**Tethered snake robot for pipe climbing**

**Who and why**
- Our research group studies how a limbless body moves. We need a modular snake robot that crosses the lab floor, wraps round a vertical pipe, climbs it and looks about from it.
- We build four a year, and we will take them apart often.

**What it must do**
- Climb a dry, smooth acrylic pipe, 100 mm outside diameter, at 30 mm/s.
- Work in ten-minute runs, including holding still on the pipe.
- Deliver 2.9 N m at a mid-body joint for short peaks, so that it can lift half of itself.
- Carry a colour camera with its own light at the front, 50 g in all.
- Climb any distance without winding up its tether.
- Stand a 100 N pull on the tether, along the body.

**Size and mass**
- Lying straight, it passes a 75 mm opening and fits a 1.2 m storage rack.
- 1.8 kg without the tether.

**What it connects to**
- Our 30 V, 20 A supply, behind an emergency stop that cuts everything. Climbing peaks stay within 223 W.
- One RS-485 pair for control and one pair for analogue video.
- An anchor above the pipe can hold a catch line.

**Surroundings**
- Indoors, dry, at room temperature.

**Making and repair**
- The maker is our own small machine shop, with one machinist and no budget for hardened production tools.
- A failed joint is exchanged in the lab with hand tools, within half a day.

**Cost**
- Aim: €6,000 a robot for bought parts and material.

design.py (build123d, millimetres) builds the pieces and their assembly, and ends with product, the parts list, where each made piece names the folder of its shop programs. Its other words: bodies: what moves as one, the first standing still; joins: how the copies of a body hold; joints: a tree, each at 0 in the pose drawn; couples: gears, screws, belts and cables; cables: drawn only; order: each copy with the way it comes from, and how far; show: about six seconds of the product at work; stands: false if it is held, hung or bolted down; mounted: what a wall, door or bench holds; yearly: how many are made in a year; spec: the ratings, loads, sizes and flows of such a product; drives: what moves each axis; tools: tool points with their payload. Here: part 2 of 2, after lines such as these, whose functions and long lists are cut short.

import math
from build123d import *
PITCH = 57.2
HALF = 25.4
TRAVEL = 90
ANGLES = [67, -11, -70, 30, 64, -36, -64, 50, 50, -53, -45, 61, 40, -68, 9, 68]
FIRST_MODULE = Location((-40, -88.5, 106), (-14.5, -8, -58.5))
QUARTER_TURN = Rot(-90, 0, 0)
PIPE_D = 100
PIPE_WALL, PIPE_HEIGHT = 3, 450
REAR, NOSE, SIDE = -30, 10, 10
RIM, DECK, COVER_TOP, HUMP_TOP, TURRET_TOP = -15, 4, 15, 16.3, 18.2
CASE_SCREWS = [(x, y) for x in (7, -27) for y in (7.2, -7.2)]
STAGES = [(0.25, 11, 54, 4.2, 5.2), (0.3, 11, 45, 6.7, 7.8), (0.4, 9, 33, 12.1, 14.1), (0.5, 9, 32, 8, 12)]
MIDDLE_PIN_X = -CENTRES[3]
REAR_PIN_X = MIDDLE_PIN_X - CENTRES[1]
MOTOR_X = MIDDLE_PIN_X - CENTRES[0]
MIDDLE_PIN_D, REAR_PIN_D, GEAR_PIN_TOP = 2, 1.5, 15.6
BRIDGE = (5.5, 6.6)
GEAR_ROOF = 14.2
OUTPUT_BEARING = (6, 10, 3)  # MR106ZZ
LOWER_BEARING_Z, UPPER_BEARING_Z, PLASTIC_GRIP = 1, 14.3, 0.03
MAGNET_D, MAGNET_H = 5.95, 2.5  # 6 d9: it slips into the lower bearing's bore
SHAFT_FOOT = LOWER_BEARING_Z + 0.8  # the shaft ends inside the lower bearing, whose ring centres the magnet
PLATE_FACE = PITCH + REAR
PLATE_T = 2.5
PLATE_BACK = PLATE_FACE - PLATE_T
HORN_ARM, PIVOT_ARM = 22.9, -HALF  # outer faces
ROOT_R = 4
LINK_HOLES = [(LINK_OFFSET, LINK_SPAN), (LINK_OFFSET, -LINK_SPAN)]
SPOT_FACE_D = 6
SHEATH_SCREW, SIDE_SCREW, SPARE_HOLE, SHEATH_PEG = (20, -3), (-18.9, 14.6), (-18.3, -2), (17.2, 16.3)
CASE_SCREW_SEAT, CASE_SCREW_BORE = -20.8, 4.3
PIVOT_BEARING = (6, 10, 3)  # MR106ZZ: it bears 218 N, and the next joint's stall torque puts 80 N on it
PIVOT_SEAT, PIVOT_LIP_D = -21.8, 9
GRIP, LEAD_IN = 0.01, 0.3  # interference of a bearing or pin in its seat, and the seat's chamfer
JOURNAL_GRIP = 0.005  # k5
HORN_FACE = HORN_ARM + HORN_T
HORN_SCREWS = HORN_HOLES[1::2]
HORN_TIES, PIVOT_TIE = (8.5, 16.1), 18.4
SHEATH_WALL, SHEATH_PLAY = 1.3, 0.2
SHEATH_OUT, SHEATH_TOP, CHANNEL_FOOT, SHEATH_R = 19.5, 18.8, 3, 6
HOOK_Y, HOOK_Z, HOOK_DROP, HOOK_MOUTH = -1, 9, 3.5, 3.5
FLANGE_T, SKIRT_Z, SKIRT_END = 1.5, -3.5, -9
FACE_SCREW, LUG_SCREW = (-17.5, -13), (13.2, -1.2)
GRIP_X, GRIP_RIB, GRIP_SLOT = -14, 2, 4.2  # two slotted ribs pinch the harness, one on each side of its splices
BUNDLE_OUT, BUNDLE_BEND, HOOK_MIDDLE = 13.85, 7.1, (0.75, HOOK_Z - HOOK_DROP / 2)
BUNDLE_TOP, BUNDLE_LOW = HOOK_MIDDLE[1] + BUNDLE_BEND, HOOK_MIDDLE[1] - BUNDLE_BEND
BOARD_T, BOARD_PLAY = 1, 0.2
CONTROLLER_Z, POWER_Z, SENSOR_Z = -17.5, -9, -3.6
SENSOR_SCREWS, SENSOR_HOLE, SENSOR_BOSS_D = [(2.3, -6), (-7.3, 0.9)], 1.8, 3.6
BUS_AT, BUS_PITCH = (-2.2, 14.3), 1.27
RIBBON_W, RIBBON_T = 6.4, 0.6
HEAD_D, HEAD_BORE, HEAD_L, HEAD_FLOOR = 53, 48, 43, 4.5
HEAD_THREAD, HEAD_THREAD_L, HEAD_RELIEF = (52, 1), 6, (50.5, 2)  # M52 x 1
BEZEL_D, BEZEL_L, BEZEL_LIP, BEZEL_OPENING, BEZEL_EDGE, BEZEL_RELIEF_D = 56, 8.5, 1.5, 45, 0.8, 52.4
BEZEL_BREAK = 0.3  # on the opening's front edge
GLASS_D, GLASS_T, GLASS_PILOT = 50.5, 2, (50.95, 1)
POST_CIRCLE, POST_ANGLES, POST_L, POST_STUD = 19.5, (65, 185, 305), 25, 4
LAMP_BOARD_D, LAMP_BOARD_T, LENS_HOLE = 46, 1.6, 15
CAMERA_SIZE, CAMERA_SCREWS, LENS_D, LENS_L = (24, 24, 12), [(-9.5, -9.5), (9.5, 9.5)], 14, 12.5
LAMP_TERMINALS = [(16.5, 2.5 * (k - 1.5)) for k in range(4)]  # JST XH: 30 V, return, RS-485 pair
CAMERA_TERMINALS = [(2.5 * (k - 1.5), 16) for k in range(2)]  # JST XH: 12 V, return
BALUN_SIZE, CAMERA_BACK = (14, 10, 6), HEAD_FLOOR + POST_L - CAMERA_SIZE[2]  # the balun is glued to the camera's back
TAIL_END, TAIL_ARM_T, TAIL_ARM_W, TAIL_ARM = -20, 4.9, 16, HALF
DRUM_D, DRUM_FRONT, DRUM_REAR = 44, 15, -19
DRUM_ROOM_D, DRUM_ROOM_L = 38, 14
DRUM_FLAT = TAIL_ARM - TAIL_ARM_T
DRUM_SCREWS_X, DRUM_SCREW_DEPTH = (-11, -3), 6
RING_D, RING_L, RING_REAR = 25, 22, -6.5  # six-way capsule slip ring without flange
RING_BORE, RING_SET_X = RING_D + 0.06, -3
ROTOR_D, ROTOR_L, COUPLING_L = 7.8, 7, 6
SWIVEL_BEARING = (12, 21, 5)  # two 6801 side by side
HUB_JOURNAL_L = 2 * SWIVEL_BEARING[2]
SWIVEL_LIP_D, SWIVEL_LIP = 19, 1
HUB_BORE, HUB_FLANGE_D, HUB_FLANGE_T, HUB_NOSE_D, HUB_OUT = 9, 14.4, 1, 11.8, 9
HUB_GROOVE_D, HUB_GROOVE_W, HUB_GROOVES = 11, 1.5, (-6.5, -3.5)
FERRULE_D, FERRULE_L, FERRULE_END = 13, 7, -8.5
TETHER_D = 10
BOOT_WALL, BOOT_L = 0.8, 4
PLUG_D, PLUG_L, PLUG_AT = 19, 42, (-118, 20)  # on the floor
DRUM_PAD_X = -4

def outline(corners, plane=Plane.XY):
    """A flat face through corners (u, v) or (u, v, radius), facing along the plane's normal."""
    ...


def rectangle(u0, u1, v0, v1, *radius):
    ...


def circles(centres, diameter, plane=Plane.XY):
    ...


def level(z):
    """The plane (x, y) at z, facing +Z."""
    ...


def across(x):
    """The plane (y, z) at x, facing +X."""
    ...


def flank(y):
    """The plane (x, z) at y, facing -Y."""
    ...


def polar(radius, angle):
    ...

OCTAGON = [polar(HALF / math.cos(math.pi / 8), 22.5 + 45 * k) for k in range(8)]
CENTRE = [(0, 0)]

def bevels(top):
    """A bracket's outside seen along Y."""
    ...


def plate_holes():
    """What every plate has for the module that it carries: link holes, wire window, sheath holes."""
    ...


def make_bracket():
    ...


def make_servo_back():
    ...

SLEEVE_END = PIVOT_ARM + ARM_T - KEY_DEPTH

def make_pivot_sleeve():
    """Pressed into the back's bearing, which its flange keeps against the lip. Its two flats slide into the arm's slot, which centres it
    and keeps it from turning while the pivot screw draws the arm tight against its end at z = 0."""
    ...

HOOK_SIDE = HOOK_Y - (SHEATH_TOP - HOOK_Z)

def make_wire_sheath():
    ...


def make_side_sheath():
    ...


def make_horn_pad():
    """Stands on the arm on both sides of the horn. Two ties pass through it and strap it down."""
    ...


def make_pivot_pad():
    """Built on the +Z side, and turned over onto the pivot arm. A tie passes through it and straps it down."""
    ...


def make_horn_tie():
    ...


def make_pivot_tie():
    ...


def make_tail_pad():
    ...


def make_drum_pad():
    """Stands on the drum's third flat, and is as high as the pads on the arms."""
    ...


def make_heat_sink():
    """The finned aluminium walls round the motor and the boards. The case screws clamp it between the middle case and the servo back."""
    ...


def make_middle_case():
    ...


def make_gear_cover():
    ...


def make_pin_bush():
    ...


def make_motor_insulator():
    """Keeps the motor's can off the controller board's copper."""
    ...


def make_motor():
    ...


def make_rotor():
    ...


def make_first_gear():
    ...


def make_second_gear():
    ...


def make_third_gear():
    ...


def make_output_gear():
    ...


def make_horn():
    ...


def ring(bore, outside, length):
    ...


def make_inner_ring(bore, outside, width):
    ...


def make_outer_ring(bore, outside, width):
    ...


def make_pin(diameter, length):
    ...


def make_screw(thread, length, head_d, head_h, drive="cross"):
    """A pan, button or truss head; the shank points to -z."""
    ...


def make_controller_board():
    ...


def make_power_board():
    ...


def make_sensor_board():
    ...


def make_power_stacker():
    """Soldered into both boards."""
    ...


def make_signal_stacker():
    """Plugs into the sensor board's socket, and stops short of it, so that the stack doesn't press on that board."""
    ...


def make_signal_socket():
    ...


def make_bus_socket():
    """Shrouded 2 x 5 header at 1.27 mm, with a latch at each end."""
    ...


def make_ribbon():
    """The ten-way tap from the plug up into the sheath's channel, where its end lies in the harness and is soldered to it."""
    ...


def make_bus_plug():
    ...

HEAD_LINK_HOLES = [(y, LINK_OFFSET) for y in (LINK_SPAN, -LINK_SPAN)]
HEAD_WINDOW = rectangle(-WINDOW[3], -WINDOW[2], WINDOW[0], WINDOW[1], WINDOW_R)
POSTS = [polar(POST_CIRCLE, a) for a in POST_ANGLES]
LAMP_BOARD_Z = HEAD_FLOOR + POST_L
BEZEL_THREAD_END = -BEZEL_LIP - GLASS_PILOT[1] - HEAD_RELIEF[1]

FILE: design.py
def housing_outside():
    """Radius and z, from the mouth back to the floor."""
    thread, (relief_d, relief_w), neck = HEAD_THREAD[0] / 2, HEAD_RELIEF, HEAD_L - HEAD_THREAD_L
    return [(thread - 0.7, HEAD_L), (thread, HEAD_L - 0.7), (thread, neck), (relief_d / 2, neck), (relief_d / 2, neck - relief_w),
            (HEAD_D / 2, neck - relief_w), (HEAD_D / 2, 1), (HEAD_D / 2 - 1, 0)]


def make_head_housing():
    inside = [(0, 0), (0, HEAD_FLOOR), (HEAD_BORE / 2, HEAD_FLOOR), (HEAD_BORE / 2, HEAD_L - LEAD_IN), (HEAD_BORE / 2 + LEAD_IN, HEAD_L)]
    with BuildPart() as housing:
        revolve(outline(housing_outside() + inside, Plane.XZ), Axis.Z)
        extrude(outline(HEAD_WINDOW), amount=HEAD_FLOOR, mode=Mode.SUBTRACT)
        extrude(circles(HEAD_LINK_HOLES, 3), amount=HEAD_FLOOR, mode=Mode.SUBTRACT)
        extrude(circles(POSTS, 2.5), amount=HEAD_FLOOR, mode=Mode.SUBTRACT)
    return housing.part


def make_bezel():
    """Screws onto the housing, and centres and clamps the window; z = 0 is its front face."""
    thread, relief, outside, pilot = HEAD_THREAD[0] / 2, BEZEL_RELIEF_D / 2, BEZEL_D / 2, GLASS_PILOT[0] / 2
    step, opening = -BEZEL_LIP - GLASS_PILOT[1], BEZEL_OPENING / 2
    with BuildPart() as bezel:
        profile = [(opening, -BEZEL_BREAK), (opening + BEZEL_BREAK, 0), (outside - BEZEL_EDGE, 0), (outside, -BEZEL_EDGE), (outside, LEAD_IN - BEZEL_L), (outside - LEAD_IN, -BEZEL_L),
                   (thread, -BEZEL_L), (thread, BEZEL_THREAD_END), (relief, BEZEL_THREAD_END), (relief, step), (pilot, step), (pilot, -BEZEL_LIP), (opening, -BEZEL_LIP)]
        revolve(outline(profile, Plane.XZ), Axis.Z)
    return bezel.part


def make_head_window():
    with BuildPart() as window:
        extrude(circles(CENTRE, GLASS_D), amount=GLASS_T)
    return window.part


def make_lamp_board():
    with BuildPart() as board:
        extrude(circles(CENTRE, LAMP_BOARD_D), amount=LAMP_BOARD_T)
        for centres, diameter in ((CENTRE, LENS_HOLE), (POSTS, 2.7), (CAMERA_SCREWS, 2.2), (LAMP_TERMINALS, 0.95), (CAMERA_TERMINALS, 1)):
            extrude(circles(centres, diameter), amount=LAMP_BOARD_T, mode=Mode.SUBTRACT)
    return board.part


def make_post():
    with BuildPart() as post:
        with BuildSketch():
            RegularPolygon(2, 6, major_radius=False)
        extrude(amount=POST_L)
        extrude(circles(CENTRE, 2.5), amount=-POST_STUD)
        extrude(circles(CENTRE, 2.5, level(POST_L)), amount=-6, mode=Mode.SUBTRACT)
    return post.part


def make_camera():
    """z = 0 is the face that is screwed to the lamp board."""
    width, height, depth = CAMERA_SIZE
    with BuildPart() as camera:
        extrude(outline(rectangle(-width / 2, width / 2, -height / 2, height / 2, 2)), amount=-depth)
        extrude(circles(CENTRE, LENS_D), amount=LENS_L)  # M12 lens, up to the window, so that the lamps don't shine into it
        with Locations((0, 0, LENS_L)):
            Cone(2, 5.5, 1.2, align=(Align.CENTER, Align.CENTER, Align.MAX), mode=Mode.SUBTRACT)
        extrude(circles(CAMERA_SCREWS, 2), amount=-5, mode=Mode.SUBTRACT)
    return camera.part


def make_balun():
    length, width, height = BALUN_SIZE
    with BuildPart() as balun:
        extrude(outline(rectangle(-length / 2, length / 2, -width / 2, width / 2, 1)), amount=height)
    return balun.part


# ================================================================ tail
TAIL_ARMS = [rectangle(-TAIL_ARM_W / 2, TAIL_ARM_W / 2, side * DRUM_FLAT, side * TAIL_ARM) for side in (1, -1)]
DRUM_SCREWS = [(x, 0) for x in DRUM_SCREWS_X]
DRUM_SCREW_SEAT = TAIL_ARM - 2
SWIVEL_X, SWIVEL_SEAT_D = DRUM_REAR + SWIVEL_LIP, SWIVEL_BEARING[1] - GRIP


def make_tail_bracket():
    with BuildPart() as bracket:
        extrude(outline(OCTAGON, across(PLATE_FACE)), amount=-PLATE_T)
        for arm in TAIL_ARMS:
            extrude(outline(arm, across(TAIL_END)), amount=PLATE_BACK - TAIL_END)
        extrude(outline(bevels(HALF), flank(30)), amount=60, mode=Mode.INTERSECT)
        extrude(plate_holes(), amount=-PLATE_T - ROOT_R, mode=Mode.SUBTRACT)
        extrude(circles(DRUM_SCREWS, 3.4), amount=HALF, both=True, mode=Mode.SUBTRACT)
        for side in (1, -1):
            extrude(circles(DRUM_SCREWS, SPOT_FACE_D, level(side * DRUM_SCREW_SEAT)), amount=side * 3, mode=Mode.SUBTRACT)
    return bracket.part


def make_tail_drum():
    """Sits between the tail's arms. The tether's bearings and then the slip ring go in from the front, each against a shoulder."""
    floor, bore, seat, lip = DRUM_FRONT - DRUM_ROOM_L, RING_BORE / 2, SWIVEL_SEAT_D / 2, SWIVEL_LIP_D / 2
    with BuildPart() as drum:
        profile = [(DRUM_REAR, lip), (DRUM_REAR, DRUM_D / 2 - 1), (DRUM_REAR + 1, DRUM_D / 2), (DRUM_FRONT, DRUM_D / 2), (DRUM_FRONT, DRUM_ROOM_D / 2),
                   (floor, DRUM_ROOM_D / 2), (floor, bore + LEAD_IN), (floor - LEAD_IN, bore), (RING_REAR, bore),
                   (RING_REAR, seat + LEAD_IN), (RING_REAR - LEAD_IN, seat), (SWIVEL_X, seat), (SWIVEL_X, lip)]
        revolve(outline(profile), Axis.X)
        extrude(outline(rectangle(-DRUM_D, DRUM_FLAT, -DRUM_FLAT, DRUM_FLAT), across(DRUM_REAR)), amount=DRUM_FRONT - DRUM_REAR, mode=Mode.INTERSECT)
        for side in (1, -1):
            extrude(circles(DRUM_SCREWS, 3, level(side * DRUM_FLAT)), amount=-side * DRUM_SCREW_DEPTH, mode=Mode.SUBTRACT)
        extrude(circles([(RING_SET_X, 0)], 4, flank(DRUM_FLAT)), amount=DRUM_FLAT, mode=Mode.SUBTRACT)
    return drum.part


def hub_outside():
    """Radius and z, from the nose to the flange; z = 0 is the rear bearing's outer face."""
    nose, journal, groove = HUB_NOSE_D / 2, (SWIVEL_BEARING[0] + JOURNAL_GRIP) / 2, HUB_GROOVE_D / 2
    grooves = [(r, z + side * HUB_GROOVE_W / 2) for z in HUB_GROOVES for r, side in ((nose, -1), (groove, -1), (groove, 1), (nose, 1))]
    return [(nose - LEAD_IN, -HUB_OUT), (nose, LEAD_IN - HUB_OUT), *grooves, (nose, -LEAD_IN), (journal, 0),
            (journal, HUB_JOURNAL_L), (HUB_FLANGE_D / 2, HUB_JOURNAL_L), (HUB_FLANGE_D / 2, HUB_JOURNAL_L + HUB_FLANGE_T)]


def make_tether_hub():
    """Takes the tether's pull and bending to the two bearings. The slip ring's leads run slack through it into the tether's braid."""
    bore = HUB_BORE / 2
    inside = [(bore, HUB_JOURNAL_L + HUB_FLANGE_T), (bore, LEAD_IN - HUB_OUT), (bore + LEAD_IN, -HUB_OUT)]
    with BuildPart() as hub:
        revolve(outline(hub_outside() + inside, Plane.XZ), Axis.Z)
    return hub.part


def make_tether_ferrule():
    """Crimps the tether's braid into the hub's two grooves, as on a coaxial plug of this size, where it holds 300 N and more."""
    # The braid under it isn't drawn
    return ring(HUB_NOSE_D, FERRULE_D, FERRULE_L)


def make_rotor_coupling():
    """A soft sleeve, squeezed between the hub and the slip ring's rotor: it turns the rotor and passes on no tilt."""
    return ring(ROTOR_D - 0.1, HUB_BORE + 0.1, COUPLING_L)


def make_tether_boot():
    """Shrunk over the ferrule and the first of the tether."""
    ferrule, cable, top, end = FERRULE_D / 2 + 0.05, TETHER_D / 2, FERRULE_END + FERRULE_L, -HUB_OUT - BOOT_L
    with BuildPart() as boot:
        profile = [(ferrule, top), (ferrule + BOOT_WALL, top), (ferrule + BOOT_WALL, -HUB_OUT), (cable + BOOT_WALL, end), (cable, end), (ferrule, -HUB_OUT)]
        revolve(outline(profile, Plane.XZ), Axis.Z)
    return boot.part


def make_slip_ring():
    """z = 0 is the capsule's rear face."""
    with BuildPart() as capsule:
        extrude(circles(CENTRE, RING_D), amount=RING_L)
        extrude(circles(CENTRE, ROTOR_D + 0.06), amount=RING_L - 2, mode=Mode.SUBTRACT)
    return capsule.part


def make_slip_ring_rotor():
    with BuildPart() as rotor:
        extrude(circles(CENTRE, ROTOR_D, level(-ROTOR_L)), amount=ROTOR_L + RING_L - 2.1)
    return rotor.part


def make_set_screw(thread, length):
    with BuildPart() as screw:
        extrude(circles(CENTRE, thread), amount=-length)
        chamfer(screw.edges().filter_by(GeomType.CIRCLE), 0.5)
        with BuildSketch():
            RegularPolygon(thread / 4, 6, major_radius=False)
        extrude(amount=-2.5, mode=Mode.SUBTRACT)
    return screw.part


def make_tether_plug():
    """Lies on the floor with its cable entry at z = 0."""
    with BuildPart() as plug:
        profile = [(0, 0), (TETHER_D / 2 + 1, 0), (PLUG_D / 2 - 1.5, 12), (PLUG_D / 2 - 1.5, 26), (PLUG_D / 2, 26), (PLUG_D / 2, 36), (6, 36), (6, PLUG_L), (5, PLUG_L), (5, 36), (0, 36)]
        revolve(outline(profile, Plane.XZ), Axis.Z)
        extrude(circles([polar(3, 60 * k) for k in range(6)], 1.2, level(36)), amount=5)
    return plug.part


def make_pipe():
    return ring(PIPE_D - 2 * PIPE_WALL, PIPE_D, PIPE_HEIGHT)


# ================================================================ where everything stands
SERVOS, BRACKETS = [FIRST_MODULE], []
for angle in ANGLES:
    BRACKETS.append(SERVOS[-1] * Rot(0, 0, angle))
    SERVOS.append(BRACKETS[-1] * Pos(PITCH, 0, 0) * QUARTER_TURN)
HEAD = SERVOS.pop() * Location(across(REAR))
TAIL = FIRST_MODULE * QUARTER_TURN.inverse() * Pos(-PITCH, 0, 0)
SLIP_RING = TAIL * Location(across(RING_REAR))
SWIVEL = TAIL * Location(across(SWIVEL_X))
TETHER_PLUG = Pos(*PLUG_AT, PLUG_D / 2) * Rot(-90, 0, 0)
OVER = Rot(180, 0, 0)
FORWARD, BACKWARD, SIDEWAYS = Rot(0, 90, 0), Rot(0, -90, 0), Rot(90, 0, 0)


def meshed(angle, teeth, other_teeth, toward):
    """The angle of the gear that meshes with one standing at angle, and lies in the direction toward."""
    return toward + 180 + (180 - teeth * (angle - toward)) / other_teeth


def gear_angles(angle):
    """Rotor, first, second and third gear for an output at angle."""
    angles = [angle]
    for stage, toward in ((3, 180), (2, 180), (1, 0), (0, 180)):
        angles.append(meshed(angles[-1], STAGES[stage][2], STAGES[stage][1], toward) % 360)
    return angles[:0:-1]


GEAR_X = [MOTOR_X, MIDDLE_PIN_X, REAR_PIN_X, MIDDLE_PIN_X]
GEARS = [[servo * Pos(GEAR_X[k], 0, 0) * Rot(0, 0, gear_angles(angle)[k]) for servo, angle in zip(SERVOS, ANGLES)] for k in range(4)]


def copies(piece, frames, *places):
    """A copy of the piece at each place in each frame."""
    return [frame * place * piece for frame in frames for place in places or [Location()]]


if __name__ == "__main__":
    pan_m2 = lambda length: make_screw(2, length, 4, 1.6)
    button_m3 = lambda length: make_screw(3, length, 5.7, 1.65, "hex")
    bearing_places = [Pos(0, 0, LOWER_BEARING_Z), Pos(0, 0, UPPER_BEARING_Z)]
    pivot_bearing_place = Pos(0, 0, PIVOT_SEAT)
    swivel_places = [Location(), Pos(0, 0, SWIVEL_BEARING[2])]
    small_screw = make_screw(1.7, 5, 3.2, 1.2)
    link_screw_places = [Pos(PLATE_BACK, y, z) * BACKWARD for y, z in LINK_HOLES]
    assembly = Compound(children=[
        *copies(make_bracket(), BRACKETS),  # Bracket
        *copies(make_servo_back(), SERVOS),  # Servo back
        *copies(make_wire_sheath(), SERVOS),  # Wire sheath
        *copies(make_side_sheath(), SERVOS),  # Side sheath
        *copies(make_horn_pad(), BRACKETS),  # Horn pad
        *copies(make_pivot_pad(), BRACKETS, OVER),  # Pivot pad
        *copies(make_pivot_sleeve(), BRACKETS, Pos(0, 0, SLEEVE_END)),  # Pivot sleeve
        *copies(make_controller_board(), SERVOS, Pos(0, 0, CONTROLLER_Z)),  # Controller board
        *copies(make_power_board(), SERVOS, Pos(0, 0, POWER_Z)),  # Power board
        *copies(make_sensor_board(), SERVOS, Pos(0, 0, SENSOR_Z)),  # Sensor board
        *copies(make_middle_case(), SERVOS),  # Middle case
        *copies(make_heat_sink(), SERVOS),  # Heat sink
        *copies(make_gear_cover(), SERVOS),  # Gear cover
        *copies(make_pin_bush(), SERVOS, Pos(MIDDLE_PIN_X, 0, GEAR_ROOF)),  # Pin bush
        *copies(make_motor_insulator(), SERVOS, Pos(MOTOR_X, 0, CONTROLLER_Z + BOARD_T)),  # Motor insulator
        *copies(make_motor(), SERVOS, Pos(MOTOR_X, 0, 0)),  # Motor
        *copies(make_rotor(), GEARS[0]),  # Motor rotor
        *copies(make_first_gear(), GEARS[1]),  # First gear
        *copies(make_second_gear(), GEARS[2]),  # Second gear
        *copies(make_third_gear(), GEARS[3]),  # Third gear
        *copies(make_output_gear(), BRACKETS),  # Output gear
        *copies(make_pin(MIDDLE_PIN_D, 13), SERVOS, Pos(MIDDLE_PIN_X, 0, GEAR_PIN_TOP - 13)),  # Middle pin
        *copies(make_pin(REAR_PIN_D, 10), SERVOS, Pos(REAR_PIN_X, 0, BRIDGE[0])),  # Rear pin
        *copies(make_outer_ring(*OUTPUT_BEARING), SERVOS, *bearing_places),  # Output bearing outer
        *copies(make_inner_ring(*OUTPUT_BEARING), BRACKETS, *bearing_places),  # Output bearing inner
        *copies(make_outer_ring(*PIVOT_BEARING), SERVOS, pivot_bearing_place),  # Pivot bearing outer
        *copies(make_inner_ring(*PIVOT_BEARING), BRACKETS, pivot_bearing_place),  # Pivot bearing inner
        *copies(make_pin(MAGNET_D, MAGNET_H), BRACKETS, Pos(0, 0, SHAFT_FOOT - MAGNET_H)),  # Magnet
        *copies(make_horn(), BRACKETS),  # Horn
        *copies(make_power_stacker(), SERVOS),  # Power stacker
        *copies(make_signal_stacker(), SERVOS),  # Signal stacker
        *copies(make_signal_socket(), SERVOS),  # Signal socket
        *copies(make_bus_socket(), SERVOS),  # Bus socket
        *copies(make_bus_plug(), SERVOS),  # Bus plug
        *copies(make_ribbon(), SERVOS),  # Ribbon
        *copies(pan_m2(30), SERVOS, *[Pos(x, y, CASE_SCREW_SEAT) * OVER for x, y in CASE_SCREWS]),  # Case screw
        *copies(button_m3(10), [TAIL] + BRACKETS[:-1], *link_screw_places),  # Link screw
        *copies(button_m3(6), BRACKETS[-1:], *link_screw_places),  # Head screw
        *copies(button_m3(6), BRACKETS, Pos(0, 0, HORN_FACE)),  # Shaft screw
        *copies(pan_m2(5), BRACKETS, *[Pos(x, 0, HORN_FACE) for x in HORN_SCREWS]),  # Horn screw
        *copies(make_screw(3, 6, 6.9, 1.9, "slot"), BRACKETS, Pos(0, 0, PIVOT_ARM) * OVER),  # Pivot screw
        *copies(make_screw(1.6, 4, 3.2, 1.3), SERVOS, *[Pos(REAR + FLANGE_T, y, z) * FORWARD for y, z in (SHEATH_SCREW, SIDE_SCREW)]),  # Foot screw
        *copies(small_screw, SERVOS, *[Pos(x, y, SENSOR_Z) * OVER for x, y in SENSOR_SCREWS]),  # Sensor screw
        *copies(small_screw, SERVOS, Pos(*FACE_SCREW, SHEATH_TOP - 1), Pos(LUG_SCREW[0], HOOK_SIDE - SHEATH_WALL, LUG_SCREW[1]) * SIDEWAYS),  # Sheath screw
        *copies(make_horn_tie(), BRACKETS, *[Pos(x, 0, 0) for x in HORN_TIES]),  # Horn tie
        *copies(make_pivot_tie(), BRACKETS, Pos(PIVOT_TIE, 0, 0) * OVER),  # Pivot tie
        HEAD * make_head_housing(),  # Head housing-1
        HEAD * Pos(0, 0, HEAD_L + GLASS_T + BEZEL_LIP) * make_bezel(),  # Bezel-1
        HEAD * Pos(0, 0, HEAD_L) * make_head_window(),  # Head window-1
        HEAD * Pos(0, 0, LAMP_BOARD_Z) * make_lamp_board(),  # Lamp board-1
        HEAD * Pos(0, 0, LAMP_BOARD_Z) * make_camera(),  # Camera-1
        HEAD * Pos(0, 0, CAMERA_BACK - BALUN_SIZE[2]) * make_balun(),  # Balun-1
        *copies(make_post(), [HEAD], *[Pos(x, y, HEAD_FLOOR) for x, y in POSTS]),  # Post
        *copies(make_screw(2.5, 6, 4.7, 1.4, "hex"), [HEAD], *[Pos(x, y, LAMP_BOARD_Z + LAMP_BOARD_T) for x, y in POSTS]),  # Post screw
        *copies(pan_m2(6), [HEAD], *[Pos(x, y, LAMP_BOARD_Z + LAMP_BOARD_T) for x, y in CAMERA_SCREWS]),  # Camera screw
        TAIL * make_tail_bracket(),  # Tail bracket-1
        TAIL * make_tail_drum(),  # Tail drum-1
        *copies(make_tail_pad(), [TAIL], Location(), OVER),  # Tail pad
        TAIL * Pos(DRUM_PAD_X, 0, 0) * QUARTER_TURN * make_drum_pad(),  # Drum pad-1
        *copies(button_m3(8), [TAIL, TAIL * OVER], *[Pos(x, y, DRUM_SCREW_SEAT) for x, y in DRUM_SCREWS]),  # Drum screw
        TAIL * Pos(RING_SET_X, RING_D / 2 + 6, 0) * QUARTER_TURN * make_set_screw(4, 6),  # Set screw-1
        SLIP_RING * make_slip_ring(),  # Slip ring-1
        SLIP_RING * make_slip_ring_rotor(),  # Slip ring rotor-1
        *copies(make_outer_ring(*SWIVEL_BEARING), [SWIVEL], *swivel_places),  # Swivel bearing outer
        *copies(make_inner_ring(*SWIVEL_BEARING), [SWIVEL], *swivel_places),  # Swivel bearing inner
        SWIVEL * make_tether_hub(),  # Tether hub-1
        SWIVEL * Pos(0, 0, HUB_JOURNAL_L + HUB_FLANGE_T - COUPLING_L) * make_rotor_coupling(),  # Rotor coupling-1
        SWIVEL * Pos(0, 0, FERRULE_END) * make_tether_ferrule(),  # Tether ferrule-1
        SWIVEL * make_tether_boot(),  # Tether boot-1
        TETHER_PLUG * make_tether_plug(),  # Tether plug-1
        Location() * make_pipe(),  # Pipe-1
    ])


# ================================================================ the product
COUNT = len(ANGLES)
MODULES = range(1, COUNT + 1)
ALUMINIUM, STEEL, BLACK, WHITE, SILICONE = "aluminium 6061-T6", "steel", "black plastic", "white plastic", "#e9e4d8 plastic"
X, Y, Z = (1, 0, 0), (0, 1, 0), (0, 0, 1)
LESS_X, LESS_Y, LESS_Z = (-1, 0, 0), (0, -1, 0), (0, 0, -1)


def point(frame, *place):
    return [round(v, 3) for v in (frame * Pos(*place)).position]


def way(frame, direction):
    return [round(v, 5) for v in (frame * Pos(*direction)).position - frame.position]


def of(k, *names):
    """Module k's copy of each piece."""
    return [f"{name}-{k}" for name in names]


def several(k, name, each):
    """Module k's copies of a piece that every module has several of."""
    return [f"{name}-{each * (k - 1) + n + 1}" for n in range(each)]


def thread(male, d, pitch, start, end):
    return {"male": male, "d": d, "pitch": pitch, "from": list(start), "to": list(end)}


def made(folder, material, finish):
    return {"folder": folder, "material": material, "finish": finish}


def bought(name, material, finish, grams, *threads):
    return {"bought": name, "material": material, "finish": finish, "grams": grams, **({"threads": list(threads)} if threads else {})}


MOTOR = "coreless DC motor 17 x 18.5 with 11-tooth pinion, 7.5 V, 4 A and 13.6 mN m stalled, 21000 rpm"
SLIP = "capsule slip ring 25 x 22, 2 ways of 20 A and 4 of 2 A, 60 V, with 600 mm rotor leads"
SMALL_SCREW = bought("thread-forming pan head screw 1.7 x 5", STEEL, STEEL, 0.12, thread(True, 1.7, -0.64, (0, 0, 0), (0, 0, -5)))
PIECES = {
    "Bracket": made("bracket", ALUMINIUM, "aluminium"),
    "Servo back": made("servo_back", ALUMINIUM, "aluminium"),
    "Wire sheath": made("wire_sheath", "PA12", WHITE),
    "Side sheath": made("side_sheath", "PA12", WHITE),
    "Horn pad": made("horn_pad", "silicone", SILICONE),
    "Pivot pad": made("pivot_pad", "silicone", SILICONE),
    "Pivot sleeve": made("pivot_sleeve", "stainless steel 303", "stainless steel"),
    "Controller board": made("controller_board", "FR4", "green plastic"),
    "Power board": made("power_board", "FR4", "green plastic"),
    "Sensor board": made("sensor_board", "FR4", "green plastic"),
    "Middle case": bought("HS-5955TG middle case", "PA6-GF30", BLACK, 3),
    "Heat sink": bought("HS-5955TG finned heat sink, black anodised", "aluminium", "#2a2828 anodised aluminium", 7.5),
    "Pin bush": bought("HS-5955TG gear pin bush 2 x 4.5 x 1.5", "brass", "brass", 0.16),
    "Motor insulator": made("motor_insulator", "PET", WHITE),
    "Gear cover": bought("HS-5955TG gear cover, mounting ears trimmed", "PA6-GF30", BLACK, 4.5,
                         *[thread(False, 2, 0.4, (x, y, DECK), (x, y, DECK + 7)) for x, y in CASE_SCREWS]),
    "Motor": bought(MOTOR, STEEL, STEEL, 18),
    "Motor rotor": bought(MOTOR, "brass", "brass", 0.4),
    "First gear": bought("HS-5955TG first compound gear, 54 and 11 teeth, brass", "brass", "brass", 1.2),
    "Second gear": bought("HS-5955TG second compound gear, 45 and 9 teeth, titanium alloy", "titanium", "stainless steel", 1.1),
    "Third gear": bought("HS-5955TG third compound gear, 33 and 9 teeth, titanium alloy", "titanium", "stainless steel", 1.4),
    "Output gear": bought("HS-5955TG output gear, 32 teeth, with 24-tooth spline, titanium alloy", "titanium", "stainless steel", 5,
                          thread(False, 3, 0.5, (0, 0, HORN_ARM), (0, 0, HORN_ARM - 6))),
    "Middle pin": bought("hardened gear pin 2 x 13", STEEL, STEEL, 0.32),
    "Rear pin": bought("hardened gear pin 1.5 x 10", STEEL, STEEL, 0.14),
    "Output bearing outer": bought("ball bearing MR106ZZ 6 x 10 x 3", STEEL, STEEL, 0.5),
    "Output bearing inner": bought("ball bearing MR106ZZ 6 x 10 x 3", STEEL, STEEL, 0.3),
    "Pivot bearing outer": bought("ball bearing MR106ZZ 6 x 10 x 3", STEEL, STEEL, 0.5),
    "Pivot bearing inner": bought("ball bearing MR106ZZ 6 x 10 x 3", STEEL, STEEL, 0.3),
    "Magnet": bought("neodymium disc magnet 6 x 2.5, diameter to d9, magnetised across its diameter", STEEL, "chrome", 0.53),
    "Horn": bought("aluminium servo horn for the 24-tooth spline, blue anodised", "aluminium", "#1690dc paint", 1.5),
    "Power stacker": bought("board stacking header, 5 pins at 2 mm, 3 A a pin", "PA6", BLACK, 0.35),
    "Signal stacker": bought("board stacking header, 5 pins at 1.27 mm", "PA6", BLACK, 0.2),
    "Signal socket": bought("socket strip, 5 ways at 1.27 mm", "PA6", BLACK, 0.1),
    "Bus socket": bought("latching header 2 x 5 at 1.27 mm, keyed", "PA6", BLACK, 1),
    "Bus plug": bought("keyed IDC plug 2 x 5 at 1.27 mm", "PA6", BLACK, 0.5),
    "Ribbon": {**bought("ribbon cable, 10 ways at 0.635 mm", "PVC", "#b4b0b4 plastic", 0.15), "flexible": True},
    "Case screw": bought("pan head screw M2 x 30", STEEL, STEEL, 0.8, thread(True, 2, 0.4, (0, 0, -22), (0, 0, -30))),
    "Link screw": {"bought": "ISO7380 M3x10", "finish": "stainless steel"},
    "Head screw": {"bought": "ISO7380 M3x6", "finish": "stainless steel"},
    "Shaft screw": {"bought": "ISO7380 M3x6"},
    "Horn screw": {"bought": "ISO7045 M2x5"},
    "Pivot screw": bought("slotted truss head screw M3 x 6", STEEL, STEEL, 0.6, thread(True, 3, 0.5, (0, 0, 0), (0, 0, -6))),
    "Foot screw": {"bought": "ISO7045 M1.6x4"},
    "Sheath screw": SMALL_SCREW,
    "Sensor screw": SMALL_SCREW,
    "Horn tie": {**bought("cable tie 2.5 mm", "PA6", WHITE, 0.2), "flexible": True},
    "Pivot tie": {**bought("cable tie 2.5 mm, short", "PA6", WHITE, 0.2), "flexible": True},
    "Head housing": {**made("head_housing", ALUMINIUM, "#74767e anodised aluminium"),
                     "threads": [thread(True, *HEAD_THREAD, (0, 0, HEAD_L - 0.7), (0, 0, HEAD_L - HEAD_THREAD_L))]},
    "Bezel": {**made("bezel", ALUMINIUM, "aluminium"), "threads": [thread(False, *HEAD_THREAD, (0, 0, -BEZEL_L), (0, 0, BEZEL_THREAD_END))]},
    "Head window": made("head_window", "acrylic", "clear"),
    "Lamp board": made("lamp_board", "FR4", "green plastic"),
    "Camera": bought("colour camera 24 x 24 with M12 lens, 12 V 0.6 W", "ABS", BLACK, 14, *[thread(False, 2, 0.4, (x, y, 0), (x, y, -5)) for x, y in CAMERA_SCREWS]),
    "Balun": bought("passive video balun, 75 to 100 ohm", "ABS", "#d8c020 plastic", 3),
    "Post": bought("hexagon spacer M2.5 x 25, male and female", "aluminium", "aluminium", 0.9,
                   thread(True, 2.5, 0.45, (0, 0, 0), (0, 0, -POST_STUD)), thread(False, 2.5, 0.45, (0, 0, POST_L), (0, 0, POST_L - 6))),
    "Post screw": {"bought": "ISO7380 M2.5x6"},
    "Camera screw": {"bought": "ISO7045 M2x6"},
    "Tail bracket": made("tail_bracket", ALUMINIUM, "aluminium"),
    "Tail drum": made("tail_drum", ALUMINIUM, "#141416 anodised aluminium"),
    "Tail pad": made("tail_pad", "silicone", SILICONE),
    "Drum pad": made("drum_pad", "silicone", SILICONE),
    "Drum screw": {"bought": "ISO7380 M3x8"},
    "Set screw": {"bought": "ISO4026 M4x6"},
    "Swivel bearing outer": {"bought": "BEARING 6801"},
    "Swivel bearing inner": {"bought": "BEARING 6801"},
    "Tether hub": made("tether_hub", ALUMINIUM, "aluminium"),
    "Tether ferrule": bought("crimp ferrule 13 x 7, annealed brass", "brass", "chrome", 1.4),
    "Rotor coupling": bought("silicone sleeve 7.7 x 9.1, 6 long", "silicone", SILICONE, 0.13),
    "Tether boot": bought("adhesive-lined heat-shrink sleeve 16 / 8", "PVC", "black rubber", 0.3),
    "Slip ring": bought(SLIP, "ABS", BLACK, 18),
    "Slip ring rotor": bought(SLIP, "ABS", BLACK, 3),
    "Tether plug": bought("keyed six-pin plug with screw lock and cable clamp, 30 V supply inlet, 20 A", "PA6", BLACK, 15),
    "Pipe": {**bought("clear acrylic pipe 100 x 3", "acrylic", "clear", 490), "prop": True},
}


def servo_copies(k):
    return (of(k, "Servo back", "Wire sheath", "Side sheath", "Controller board", "Power board", "Sensor board", "Middle case", "Heat sink", "Gear cover", "Motor",
               "Motor insulator", "Middle pin", "Rear pin", "Pin bush", "Pivot bearing outer", "Power stacker", "Signal stacker", "Signal socket", "Bus socket", "Bus plug", "Ribbon")
            + several(k, "Output bearing outer", 2) + several(k, "Case screw", 4) + several(k, "Link screw", 2) + several(k, "Foot screw", 2)
            + several(k, "Sheath screw", 2) + several(k, "Sensor screw", 2))


def bracket_copies(k):
    return (of(k, "Bracket", "Horn pad", "Pivot pad", "Pivot sleeve", "Output gear", "Pivot bearing inner", "Magnet", "Horn", "Shaft screw", "Pivot screw", "Pivot tie")
            + several(k, "Output bearing inner", 2) + several(k, "Horn screw", 2) + several(k, "Horn tie", 2))


HEAD_COPIES = (of(1, "Head housing", "Bezel", "Head window", "Lamp board", "Camera", "Balun") + several(1, "Post", 3) + several(1, "Post screw", 3)
               + several(1, "Camera screw", 2) + several(1, "Head screw", 2))
SWIVEL_OUTER, SWIVEL_INNER = several(1, "Swivel bearing outer", 2), several(1, "Swivel bearing inner", 2)
TAIL_COPIES = of(1, "Tail bracket", "Tail drum", "Drum pad", "Set screw", "Slip ring") + SWIVEL_OUTER + several(1, "Tail pad", 2) + several(1, "Drum screw", 4)
TRAIN = ["Motor rotor", "First gear", "Second gear", "Third gear"]

# Link k is bracket k with the servo that it carries. Neither end is fixed: the chain runs both ways from its middle link, whose pad is on the pipe.
MIDDLE, ROLL_CENTRE, CLEAR_OF_PIPE = COUNT // 2, (0, -1, 2), PIPE_HEIGHT + 150
BODIES = {"pipe": ["Pipe-1", "Tether plug-1"], "link 0": TAIL_COPIES + servo_copies(1),
          "tether": of(1, "Tether hub", "Tether ferrule", "Tether boot", "Rotor coupling", "Slip ring rotor") + SWIVEL_INNER}

# No guide carries the robot: it holds by the friction of its pads, rolls up the pipe as its joints run the gait, and comes off at the top.
JOINTS = [{"name": "climb", "type": "turn-slide", "on": "pipe", "moves": f"link {MIDDLE}", "at": point(BRACKETS[MIDDLE - 1], *ROLL_CENTRE), "axis": Z,
           "about": way(BRACKETS[MIDDLE - 1], LESS_X), "range": {"slide": [0, CLEAR_OF_PIPE], "turn": [0, 360]}, "after": {"climb.slide": CLEAR_OF_PIPE},
           "comes_out": True, "holds_by": [f"Pivot pad-{MIDDLE}", "Pipe-1"]}]
COUPLES, DRIVES = [], []
# The motor's 13.6 mN m through 262 : 1 at 95 % a stage; its 21000 rpm are 480 degrees a second, and the rated torque takes 1.7 A.
STALL = 2.9
# The pivot pads and the tail's pads are bonded to primed metal with silicone adhesive, and a tie straps each pivot pad down. The horn pads
# cover the horn's screws, so ties alone hold them, and they come off without a bond to renew. Heat-conducting silicone bonds
# the motor and the power board into the heat sink. Every screw into metal goes in with removable threadlocker.
JOINS = [["Tail pad-1", "Tail bracket-1", "glue"], ["Tail pad-2", "Tail bracket-1", "glue"], ["Drum pad-1", "Tail drum-1", "glue"], ["Balun-1", "Camera-1", "glue"],
         ["Rotor coupling-1", "Tether hub-1", "press"], ["Rotor coupling-1", "Slip ring rotor-1", "press"],
         ["Tether ferrule-1", "Tether hub-1", "crimp"], ["Tether boot-1", "Tether ferrule-1", "glue"]]
JOINS += [[ring_, "Tail drum-1", "press"] for ring_ in SWIVEL_OUTER] + [[ring_, "Tether hub-1", "press"] for ring_ in SWIVEL_INNER]
for k, servo, angle in zip(MODULES, SERVOS, ANGLES):
    BODIES[f"link {k}"] = bracket_copies(k) + (servo_copies(k + 1) if k < COUNT else HEAD_COPIES)
    hinge = {"type": "hinge", "on": f"link {k - 1}", "axis": way(servo, Z)}
    sides = {"moves": f"link {k}"} if k > MIDDLE else {"on": f"link {k}", "moves": f"link {k - 1}", "axis": way(servo, LESS_Z)}
    JOINTS.append({"name": f"joint {k}", **hinge, **sides, "at": point(servo, 0, 0, 0), "range": [-TRAVEL - angle, TRAVEL - angle]})
    spindles = [f"{name.lower()} {k}" for name in TRAIN] + [f"joint {k}"]
    wheels = of(k, *TRAIN, "Output gear")
    for n in (3, 2, 1, 0):
        BODIES[spindles[n]] = [wheels[n]]
        JOINTS.append({"name": spindles[n], **hinge, "moves": spindles[n], "at": point(servo, GEAR_X[n], 0, DECK)})
        COUPLES.append({"follows": spindles[n], "drive": spindles[n + 1], "ratio": -STAGES[n][2] / STAGES[n][1], "between": wheels[n:n + 2]})
    DRIVES.append({"joint": f"joint {k}", "by": of(k, "Motor", "Motor rotor"), "rated": 1.2, "peak": STALL, "speed": 480, "brake": False})
    JOINS += [[*of(k, a, b), how] for a, b, how in (
        ("Middle pin", "Middle case", "press"), ("Rear pin", "Middle case", "press"), ("Pin bush", "Gear cover", "press"), ("Magnet", "Output gear", "glue"),
        ("Pivot bearing outer", "Servo back", "press"), ("Pivot bearing inner", "Pivot sleeve", "press"),
        ("Motor", "Heat sink", "glue"), ("Power board", "Heat sink", "glue"), ("Motor", "Controller board", "solder"), ("Bus socket", "Controller board", "solder"),
        ("Power stacker", "Controller board", "solder"), ("Power stacker", "Power board", "solder"),
        ("Signal stacker", "Controller board", "solder"), ("Signal socket", "Sensor board", "solder"),
        ("Bus plug", "Bus socket", "snap"), ("Ribbon", "Bus plug", "crimp"),
        ("Pivot pad", "Bracket", "glue"), ("Pivot tie", "Bracket", "tie"), ("Pivot tie", "Pivot pad", "tie"))]
    JOINS += [[ring_, f"{seat}-{k}", "press"] for ring_, seat in zip(several(k, "Output bearing outer", 2), ("Middle case", "Gear cover"))]
    JOINS += [[ring_, f"Output gear-{k}", "press"] for ring_ in several(k, "Output bearing inner", 2)]
    JOINS += [[band, held, "tie"] for band in several(k, "Horn tie", 2) for held in of(k, "Bracket", "Horn pad")]
JOINTS.append({"name": "slip ring", "type": "hinge", "on": "link 0", "moves": "tether", "at": point(SWIVEL, 0, 0, 0), "axis": way(SWIVEL, Z)})


def put(names, frame=None, direction=Z, travel=30):
    return {"put": names, **({"from": way(frame, direction), "travel": travel} if frame else {})}


def servo_steps(k):
    """Module k's servo, from its middle case to its horn, screwed to the plate behind it and sheathed."""
    servo = SERVOS[k - 1]
    outer, inner, small = several(k, "Output bearing outer", 2), several(k, "Output bearing inner", 2), several(k, "Sheath screw", 2)
    boards = [put(of(k, "Controller board")), put(of(k, "Power stacker", "Signal stacker", "Bus socket"), servo, Z, 15),
              put(of(k, "Motor insulator"), servo, Z, 15), put(of(k, "Motor", "Motor rotor"), servo), put(of(k, "Power board"), servo, Z, 20)]
    sensor = [put(of(k, "Sensor board")), put(of(k, "Signal socket"), servo, LESS_Z, 10)]
    cover = [put(of(k, "Gear cover")), put(of(k, "Pin bush"), servo, LESS_Z, 15)]
    back = [put(of(k, "Servo back")), put(of(k, "Pivot bearing outer", "Pivot bearing inner"), servo, Z, 20), put(of(k, "Pivot sleeve"), servo, Z, 20)]
    return [put(of(k, "Middle case")), put([outer[0], inner[0]], servo, Z, 10), put(of(k, "Middle pin", "Rear pin"), servo, Z, 10),
            *[put(of(k, gear), servo, Z, 20) for gear in ("First gear", "Second gear", "Output gear", "Third gear")],
            put([outer[1], inner[1]], servo, Z, 12), {"group": f"cover {k}", "steps": cover}, put([f"@cover {k}"], servo, Z, 22), put(of(k, "Magnet"), servo, LESS_Z, 20),
            {"group": f"sensor {k}", "steps": sensor}, put([f"@sensor {k}"], servo, LESS_Z, 20), put(several(k, "Sensor screw", 2), servo, LESS_Z, 20),
            put(of(k, "Heat sink"), servo, LESS_Z, 20),
            {"group": f"boards {k}", "steps": boards}, put([f"@boards {k}"], servo, LESS_Z, 25),
            {"group": f"back {k}", "steps": back}, put([f"@back {k}"], servo, LESS_Z, 20), put(several(k, "Case screw", 4), servo, LESS_Z, 36),
            put([f"Bracket-{k - 1}" if k > 1 else "Tail bracket-1"], servo, LESS_X, 10), put(several(k, "Link screw", 2), servo, LESS_X, 60),
            {"group": f"sheath {k}", "steps": [put(of(k, "Wire sheath")), put(of(k, "Ribbon"), servo, LESS_Y, 12)]},
            {"put": [f"@sheath {k}"], "path": [way(servo, (1.6, 0, 0)), way(servo, (0, 0, 35))]},
            {"put": of(k, "Bus plug"), "path": [way(servo, (0, 0, 9)), way(servo, (0, 15, 0))]},
            put(of(k, "Side sheath"), servo, LESS_Y, 20), put(several(k, "Foot screw", 2), servo, X, 60),
            put(small[:1], servo, Z, 15), put(small[1:], servo, LESS_Y, 20),
            put(of(k, "Horn"), servo, Z, 8), put(of(k, "Shaft screw"), servo, Z, 10)]


def tail_steps():
    drum = [put(["Tail drum-1"]), *[put(list(rings), TAIL, X, 35) for rings in zip(SWIVEL_OUTER, SWIVEL_INNER)], put(["Tether hub-1"], TAIL, X, 45),
            put(["Rotor coupling-1"], TAIL, X, 30), put(of(1, "Slip ring", "Slip ring rotor"), TAIL, X, 40), put(["Set screw-1"], TAIL, Y, 12),
            put(["Tether ferrule-1"], TAIL, LESS_X, 10), put(["Tether boot-1"], TAIL, LESS_X, 10)]
    screws, pads = several(1, "Drum screw", 4), several(1, "Tail pad", 2) + ["Drum pad-1"]
    return [{"group": "drum", "steps": drum}, put(["@drum"], TAIL, LESS_X, 45), put(screws[:2], TAIL, Z, 12), put(screws[2:], TAIL, LESS_Z, 12),
            *[put([pad], TAIL, side, 10) for pad, side in zip(pads, (Z, LESS_Z, Y))]]


def head_steps():
    eye = [put(["Lamp board-1"]), put(["Camera-1"], HEAD, LESS_Z, 15), put(several(1, "Camera screw", 2), HEAD, Z, 15), put(["Balun-1"], HEAD, LESS_Z, 10)]
    return [put(["Head housing-1"]), put([f"Bracket-{COUNT}"], HEAD, LESS_Z, 10), put(several(1, "Head screw", 2), HEAD, LESS_Z, 50),
            put(several(1, "Post", 3), HEAD, Z, 50), {"group": "eye", "steps": eye}, put(["@eye"], HEAD, Z, 35), put(several(1, "Post screw", 3), HEAD),
            put(["Head window-1"], HEAD, Z, 10), put(["Bezel-1"], HEAD, Z, 12)]


def link_steps(k):
    """Link k, built aside. The middle link takes the whole front half of the robot with it."""
    steps = servo_steps(k + 1) if k < COUNT else head_steps()
    return steps + [step for n in range(k + 1, COUNT + 1) for step in joint_steps(n)] if k == MIDDLE else steps


def joint_steps(k):
    """Link k slides over its horn and is screwed, padded and tied. For service, a ball-end key reaches the link screws with the joint straight."""
    bracket = BRACKETS[k - 1]
    return [{"group": f"link {k}", "steps": link_steps(k)}, put([f"@link {k}"], bracket, X, 35),
            put(of(k, "Pivot screw"), bracket, LESS_Z, 8), put(several(k, "Horn screw", 2), bracket, Z, 7),
            put(of(k, "Horn pad"), bracket, Z, 5), put(of(k, "Pivot pad"), bracket, LESS_Z, 5),
            {"put": several(k, "Horn tie", 2) + of(k, "Pivot tie"), "in_place": "tied"}]


# The harness is soldered up on the bench, with its sleeves, ribbons and plugs. Module by module its free end is threaded through the window,
# it is pressed into the wire sheath from the open side, the sheath goes on, and the plug, hanging on its ribbon, is pushed home.
ORDER = servo_steps(1) + tail_steps() + [step for k in range(1, MIDDLE + 1) for step in joint_steps(k)]
ORDER += [put(["Tether plug-1"], TETHER_PLUG, Z, 20), {"put": ["Pipe-1"], "from": Z, "travel": PIPE_HEIGHT}]

# Supply: 30 V, 20 A, off board behind the emergency stop, which cuts every drive; sixteen stalled drives take 16 x 1.1 = 17.6 A. It comes by
#   the tether plug (20 A) and the slip ring (one 20 A way a pole) to the orange and black 18 AWG silicone wires (200 C, 20 A) along the body.
# In each module the ribbon taps power (1.1 A on three ways, four for the return) and RS-485 for the bus plug. Behind its 2 A fuse the power
#   board makes 7.5 V, 4 A (limit 4.35 A), for the controller board's H-bridge (two stacker pins a pole), which drives the motor by its tags.
#   A comparator limits each pulse to 4.2 A, also in a reversal; a suppressor diode holds the rail under 12 V and takes the braking energy.
#   The controller board makes 3.3 V, 0.15 A, for itself, and by the signal stacker for the encoder and the accelerometer.
#   A 36 V TVS array at the bus socket's pins guards the RS-485 pair, and the transceiver bears a short to the 30 V wire.
#   An 8 MHz ceramic resonator clocks the microcontroller, so that it keeps the bus's bit rate as the module warms.
# In the head the lamp board takes 30 V behind a 250 mA fuse for six lamps, and makes 12 V, 0.1 A, for the camera; the video pair runs from
#   the balun to the slip ring without a tap. There are no brakes and no fans: on a pipe the robot climbs with a catch line.
# Heat goes from the motor and the converter into the heat sink, and on through the servo back into the brackets. The controller follows
#   the winding's temperature from its current, and eases the torque at 125 C.

# Each wire: diameter, finish, its lane in the two-by-two bundle, and where along the ribbon's end it is tapped.
# The data pair and the video pair are one cable each.
LANE, LAYER, STAGGER = 1.2, 1.1, 2.2
LIVE, RETURN = (2.3, "#e8501e rubber", (LANE, -LAYER), -STAGGER), (2.3, "black rubber", (-LANE, -LAYER), STAGGER)
DATA, VIDEO = (1.9, "#34343c rubber", (LANE, LAYER), 0.3), (1.6, "black rubber", (-LANE, LAYER), None)
HEAD_WIRE_D = 1.6  # 22 AWG from the last tap on, which the XH contacts take
SLEEVE_D, TAPED_JOINT = 6.4, 11
WINDOW_EXIT = (PLATE_FACE + 4, 10.5, -14.3)
# The free loop over a joint is 65 long. Five places on it, two in the servo's frame and three in the bracket's, for every 45 degrees from -90.
# As the plate nears the connector's hood the sleeved part rides above the hood, and only the bare bundle, 4.3 thick, passes the 5.7 between
# them. The wires bend at about three diameters, and at two and a half in the last 12 degrees, which the gait leaves out.
LOOP = [[(17, 11.5, -3.5), (21.5, 11.5, -11), (-5, 23.5, -15.5), (8.5, 18.5, -16), (19.5, 13, -15)],
        [(16.5, 13, -0.5), (21, 18.5, -6), (4.5, 29.5, -14.5), (11, 25.5, -19.5), (19, 13.5, -17)],
        [(14, 10.5, 0), (9, 24, -2.5), (9, 27.5, -11.5), (13, 23.5, -18), (20.5, 13, -17.5)],
        [(11, 16, -0.5), (0.5, 24, 2.5), (14.5, 22, -2), (13.5, 21, -10.5), (18.5, 14.5, -16)],
        [(11.5, 19, 0.5), (-5, 21.5, 2.5), (19.5, 11.5, -2), (20, 13, -8.5), (24.5, 11.5, -13.5)]]
LOOP_STEP = 2 * TRAVEL // (len(LOOP) - 1)
SERVICE_R, SERVICE_Z = 12.5, 12  # a turn of slack in the head lets the lamp board out to be plugged


def stop(link, frame, place, direction):
    return [f"link {link}", point(frame, *place), way(frame, Vector(direction).normalized())]


def laid(stops, lane, first, last):
    """One lane of the bundle along these stops. The bundle's broad side starts along first, and twists evenly to end along last."""
    ways, sides, last = [Vector(along) for *_, along in stops], [Vector(first)], Vector(last)
    for before, after in zip(ways, ways[1:]):
        mean = (before + after).normalized()
        sides.append(sides[-1] - mean * 2 * sides[-1].dot(mean))
    twist = math.degrees(math.atan2(sides[-1].cross(last).dot(ways[-1]), sides[-1].dot(last))) / (len(stops) - 1)
    sides = [side.rotate(Axis((0, 0, 0), along), twist * n) for n, (side, along) in enumerate(zip(sides, ways))]
    return [[link, point(Pos(*at), *(side * lane[0] + Vector(along).cross(side) * lane[1])), along] for (link, at, along), side in zip(stops, sides)]


def from_slip_ring(lane):
    course = [((RING_REAR + RING_L, 6.5, -7.5), (1, 0.5, -0.9)), ((PLATE_BACK, 9.5, -13.5), (1, 0.25, -0.3)), (WINDOW_EXIT, X)]
    return laid([stop(0, TAIL, *step) for step in course], lane, way(TAIL, Vector(-0.5, 1, 0).normalized()), way(TAIL, Y))


def in_channel(k, x, lane):
    return stop(k - 1, SERVOS[k - 1], (x, BUNDLE_OUT - lane[1], BUNDLE_TOP + lane[0]), X)


def round_nose(k, lane):
    """From the ribbon round the servo's nose and through the hook, where the bundle lies still and makes a quarter twist."""
    servo, (y, z), turn = SERVOS[k - 1], HOOK_MIDDLE, BUNDLE_OUT - LANE - BUNDLE_BEND
    course = [((turn, BUNDLE_OUT, BUNDLE_TOP), X), ((BUNDLE_OUT, turn, BUNDLE_TOP), LESS_Y), ((BUNDLE_OUT, y, BUNDLE_TOP), LESS_Y),
              ((BUNDLE_OUT, y - BUNDLE_BEND, z), LESS_Z), ((BUNDLE_OUT, y, BUNDLE_LOW), Y)]
    return laid([stop(k - 1, servo, *step) for step in course], lane, way(servo, Z), way(servo, X))


def loop(k):
    """The bundle's middle from the hook's mouth over joint k and through the bracket's window."""
    servo, bracket = SERVOS[k - 1], BRACKETS[k - 1]
    row, rest = divmod(ANGLES[k - 1] + TRAVEL, LOOP_STEP)
    free = [Vector(a) + (Vector(b) - Vector(a)) * (rest / LOOP_STEP) for a, b in zip(LOOP[row], LOOP[row + 1])]
    places = [(k - 1, point(servo, *p)) for p in [(BUNDLE_OUT, HOOK_MOUTH, BUNDLE_LOW)] + free[:2]] + [(k, point(bracket, *p)) for p in free[2:] + [WINDOW_EXIT]]
    chords = [(Vector(b) - Vector(a)).normalized() for (_, a), (_, b) in zip(places, places[1:])]
    ways = [way(servo, Y)] + [a + b for a, b in zip(chords, chords[1:])] + [way(bracket, X)]
    return [stop(link, Location(), at, along) for (link, at), along in zip(places, ways)]


def service_loop(lane):
    course = [stop(COUNT, HEAD, (*polar(SERVICE_R, angle), SERVICE_Z), (*polar(1, angle + 90), 0)) for angle in (90, 175, 260)]
    course += [stop(COUNT, HEAD, (*polar(SERVICE_R + 2.5, 335), SERVICE_Z + 2), (0.4, 0.7, 0.6))]
    return laid(LOOPS[-1][-1:] + course, lane, way(HEAD, Y), way(HEAD, Z))[1:]


def harness(d, finish, lane, tap, end):
    """One conductor from the slip ring to the head, in lengths from splice to splice if the modules tap it."""
    lengths = [from_slip_ring(lane)]
    for k in MODULES:
        # the ribbon's end lies between the bundle's upper and lower wires; its splices are staggered, and each is sleeved
        splice = in_channel(k, BUS_AT[0] + (tap or 0), (math.copysign(d + RIBBON_T, lane[0]) / 2, lane[1]))
        lengths[-1] += [in_channel(k, GRIP_X, lane), splice]
        lengths += [[splice]] if tap else []
        lengths[-1] += round_nose(k, lane) + laid(LOOPS[k - 1], lane, way(SERVOS[k - 1], X), way(BRACKETS[k - 1], Y))
    lengths[-1] += service_loop(lane) + [stop(COUNT, HEAD, *end)]
    return [{"d": min(d, HEAD_WIRE_D) if through is lengths[-1] else d, "finish": finish, "through": through} for through in lengths]


def lamp_terminal(n):
    # The wires end in a keyed XH plug, which isn't drawn, and the data pair takes two ways of it
    return (*LAMP_TERMINALS[n], LAMP_BOARD_Z), Z


LOOPS = [loop(k) for k in MODULES]
BALUN_END, BALUN_LEAD_Z = BALUN_SIZE[0] / 2, CAMERA_BACK - 4
CABLES = (harness(*LIVE, lamp_terminal(0)) + harness(*RETURN, lamp_terminal(1)) + harness(*DATA, lamp_terminal(2))
          + harness(*VIDEO, ((BALUN_END, 2, BALUN_LEAD_Z), LESS_X)))
CABLES += [{"d": SLEEVE_D, "finish": "black rubber" if k == TAPED_JOINT else "#1690dc rubber", "through": LOOPS[k - 1][2:5]} for k in MODULES]
CABLES += [{"d": 1.2, "finish": "yellow rubber", "through": [stop(COUNT, HEAD, (-BALUN_END, 0, BALUN_LEAD_Z), LESS_X), stop(COUNT, HEAD, (-BALUN_END - 4, 0, CAMERA_BACK), Z)]}]
CABLES += [{"d": 1.2, "finish": finish, "through": [stop(COUNT, HEAD, (x, y, LAMP_BOARD_Z), LESS_Z), stop(COUNT, HEAD, (x, CAMERA_SIZE[1] / 2, CAMERA_BACK + 1), LESS_Y)]}
           for (x, y), finish in zip(CAMERA_TERMINALS, ("red rubber", "black rubber"))]
# The slip ring's own six rotor leads run slack through the hub, and without a splice down the braid to the plug, where the long tether mates.
# The braid takes the pull from the ferrule to the plug's clamp. Its first stretch is wound with tape against kinking.
HANG = point(SWIVEL, 0, 0, -HUB_OUT)
TAPED = [["tether", HANG, way(SWIVEL, LESS_Z)], ["tether", [HANG[0] - 27, HANG[1] + 8, HANG[2] - 24], (-0.28, 0, -0.96)]]
CABLES += [{"d": 6, "finish": "black rubber", "through": [["tether", point(SLIP_RING, 0, 0, -ROTOR_L), way(SWIVEL, LESS_Z)], TAPED[0]]},
           {"d": TETHER_D, "finish": "black rubber", "through": TAPED + [["pipe", point(TETHER_PLUG, 0, 0, 0), way(TETHER_PLUG, Z)]]},
           {"d": TETHER_D + 2 * BOOT_WALL, "finish": "black rubber", "through": TAPED}]

# The climbing gait: the coil keeps its shape while the body rolls about its spine. Each row gives the angles that the joints reach one step
# of the roll on, with pads pressed about 1 into the pipe round its girth. The controller asks for a tenth more than these angles, and the
# position loops yield: that is the squeeze. At a friction of 0.6 it carries the robot, with 1.1 N m on average in the hardest-working joint.
GAIT = [[71, -19, -67, 36, 63, -45, -57, 48, 43, -65, -35, 60, 23, -76, 18, 59],
        [66, -29, -67, 45, 58, -50, -52, 44, 31, -75, -26, 56, 5, -82, 27, 51],
        [62, -42, -61, 48, 52, -62, -44, 36, 15, -81, -16, 55, -15, -80, 35, 44],
        [54, -48, -55, 51, 43, -73, -35, 31, 2, -82, 0, 56, -30, -73, 43, 39],
        [43, -50, -52, 56, 28, -80, -27, 29, -9, -81, 11, 57, -45, -63, 53, 34],
        [30, -49, -51, 62, 11, -82, -21, 28, -16, -80, 22, 55, -54, -56, 61, 27],
        [16, -48, -52, 68, -8, -81, -13, 28, -25, -69, 34, 56, -60, -43, 68, 18],
        [1, -55, -41, 71, -23, -77, 1, 28, -33, -57, 41, 54, -70, -26, 68, 6],
        [-13, -61, -26, 74, -38, -69, 16, 30, -35, -46, 51, 46, -74, -13, 66, -8],
        [-26, -67, -8, 75, -49, -57, 33, 33, -35, -35, 62, 32, -75, 2, 66, -21],
        [-37, -65, 10, 74, -54, -46, 48, 32, -35, -21, 70, 18, -74, 17, 64, -34],
        [-47, -64, 27, 68, -55, -38, 60, 27, -36, -4, 73, -1, -71, 30, 63, -45],
        [-54, -61, 43, 62, -56, -28, 69, 22, -38, 6, 74, -20, -66, 40, 61, -50],
        [-60, -58, 53, 52, -58, -18, 75, 16, -40, 16, 74, -33, -60, 50, 58, -53],
        [-61, -45, 64, 33, -59, -11, 76, 1, -43, 27, 68, -42, -58, 58, 51, -54],
        [-64, -27, 70, 4, -60, -5, 76, -27, -47, 37, 60, -50, -55, 62, 47, -56],
        [-65, -9, 75, -20, -58, 0, 74, -50, -51, 43, 53, -58, -44, 66, 30, -57],
        [-65, -2, 75, -31, -60, 9, 67, -49, -55, 49, 45, -64, -35, 65, 18, -58],
        [-66, 5, 74, -38, -59, 23, 61, -46, -56, 57, 31, -67, -31, 64, 7, -58],
        [-67, 13, 71, -47, -57, 32, 54, -46, -52, 67, 20, -64, -20, 69, -5, -57],
        [-64, 22, 69, -57, -52, 41, 47, -45, -42, 77, 12, -59, -3, 74, -18, -54],
        [-61, 36, 63, -58, -45, 55, 38, -39, -8, 78, 3, -62, 18, 69, -32, -50],
        [-54, 42, 59, -58, -37, 65, 29, -35, 15, 77, -3, -64, 40, 61, -43, -44],
        [-45, 49, 53, -58, -27, 74, 18, -32, 22, 75, -9, -66, 55, 50, -51, -37]]
ROLL_STEP, CLIMB_STEP = 10, 4.8
LOOKS = [(30, 0, 50), (-30, 45, 0), (0, 20, 30)]  # the last three joints, as the head leaves the pipe and looks about


def pose(angles):
    """The move that brings the joints nearest the head to these angles."""
    return {f"joint {k}": angle - ANGLES[k - 1] for k, angle in zip(MODULES[-len(angles):], angles)}


SHOW = [{"move": {**pose(angles), "climb.turn": ROLL_STEP * n, "climb.slide": round(CLIMB_STEP * n, 1), "slip ring": ROLL_STEP * n}, "seconds": 0.1, "steady": True}
        for n, angles in enumerate(GAIT, 1)]
SHOW += [{"light": True, "seconds": 0.2}] + [{"move": pose(angles), "seconds": 1} for angles in LOOKS]

product = {
    "name": "Modular snake robot",
    "yearly": 4,
    "pieces": PIECES,
    "bodies": BODIES,
    "joins": JOINS,
    "joints": JOINTS,
    "couples": COUPLES,
    "drives": DRIVES,
    "tools": [{"on": "Head housing-1", "at": point(HEAD, 0, 0, HEAD_L), "payload_kg": 0.05}],
    "cables": CABLES,
    "order": ORDER,
    "show": SHOW,
    "stands": False,
    "mounted": ["Pipe-1"],
    "spec": {"grams": 1800, "volts": 30, "watts": 223,
             "loads": [{"joint": f"joint {MIDDLE}", "newton_metres": STALL}, {"on": "Tether hub-1", "newtons": 100, "way": way(SWIVEL, LESS_Z), "at": HANG}]},
}
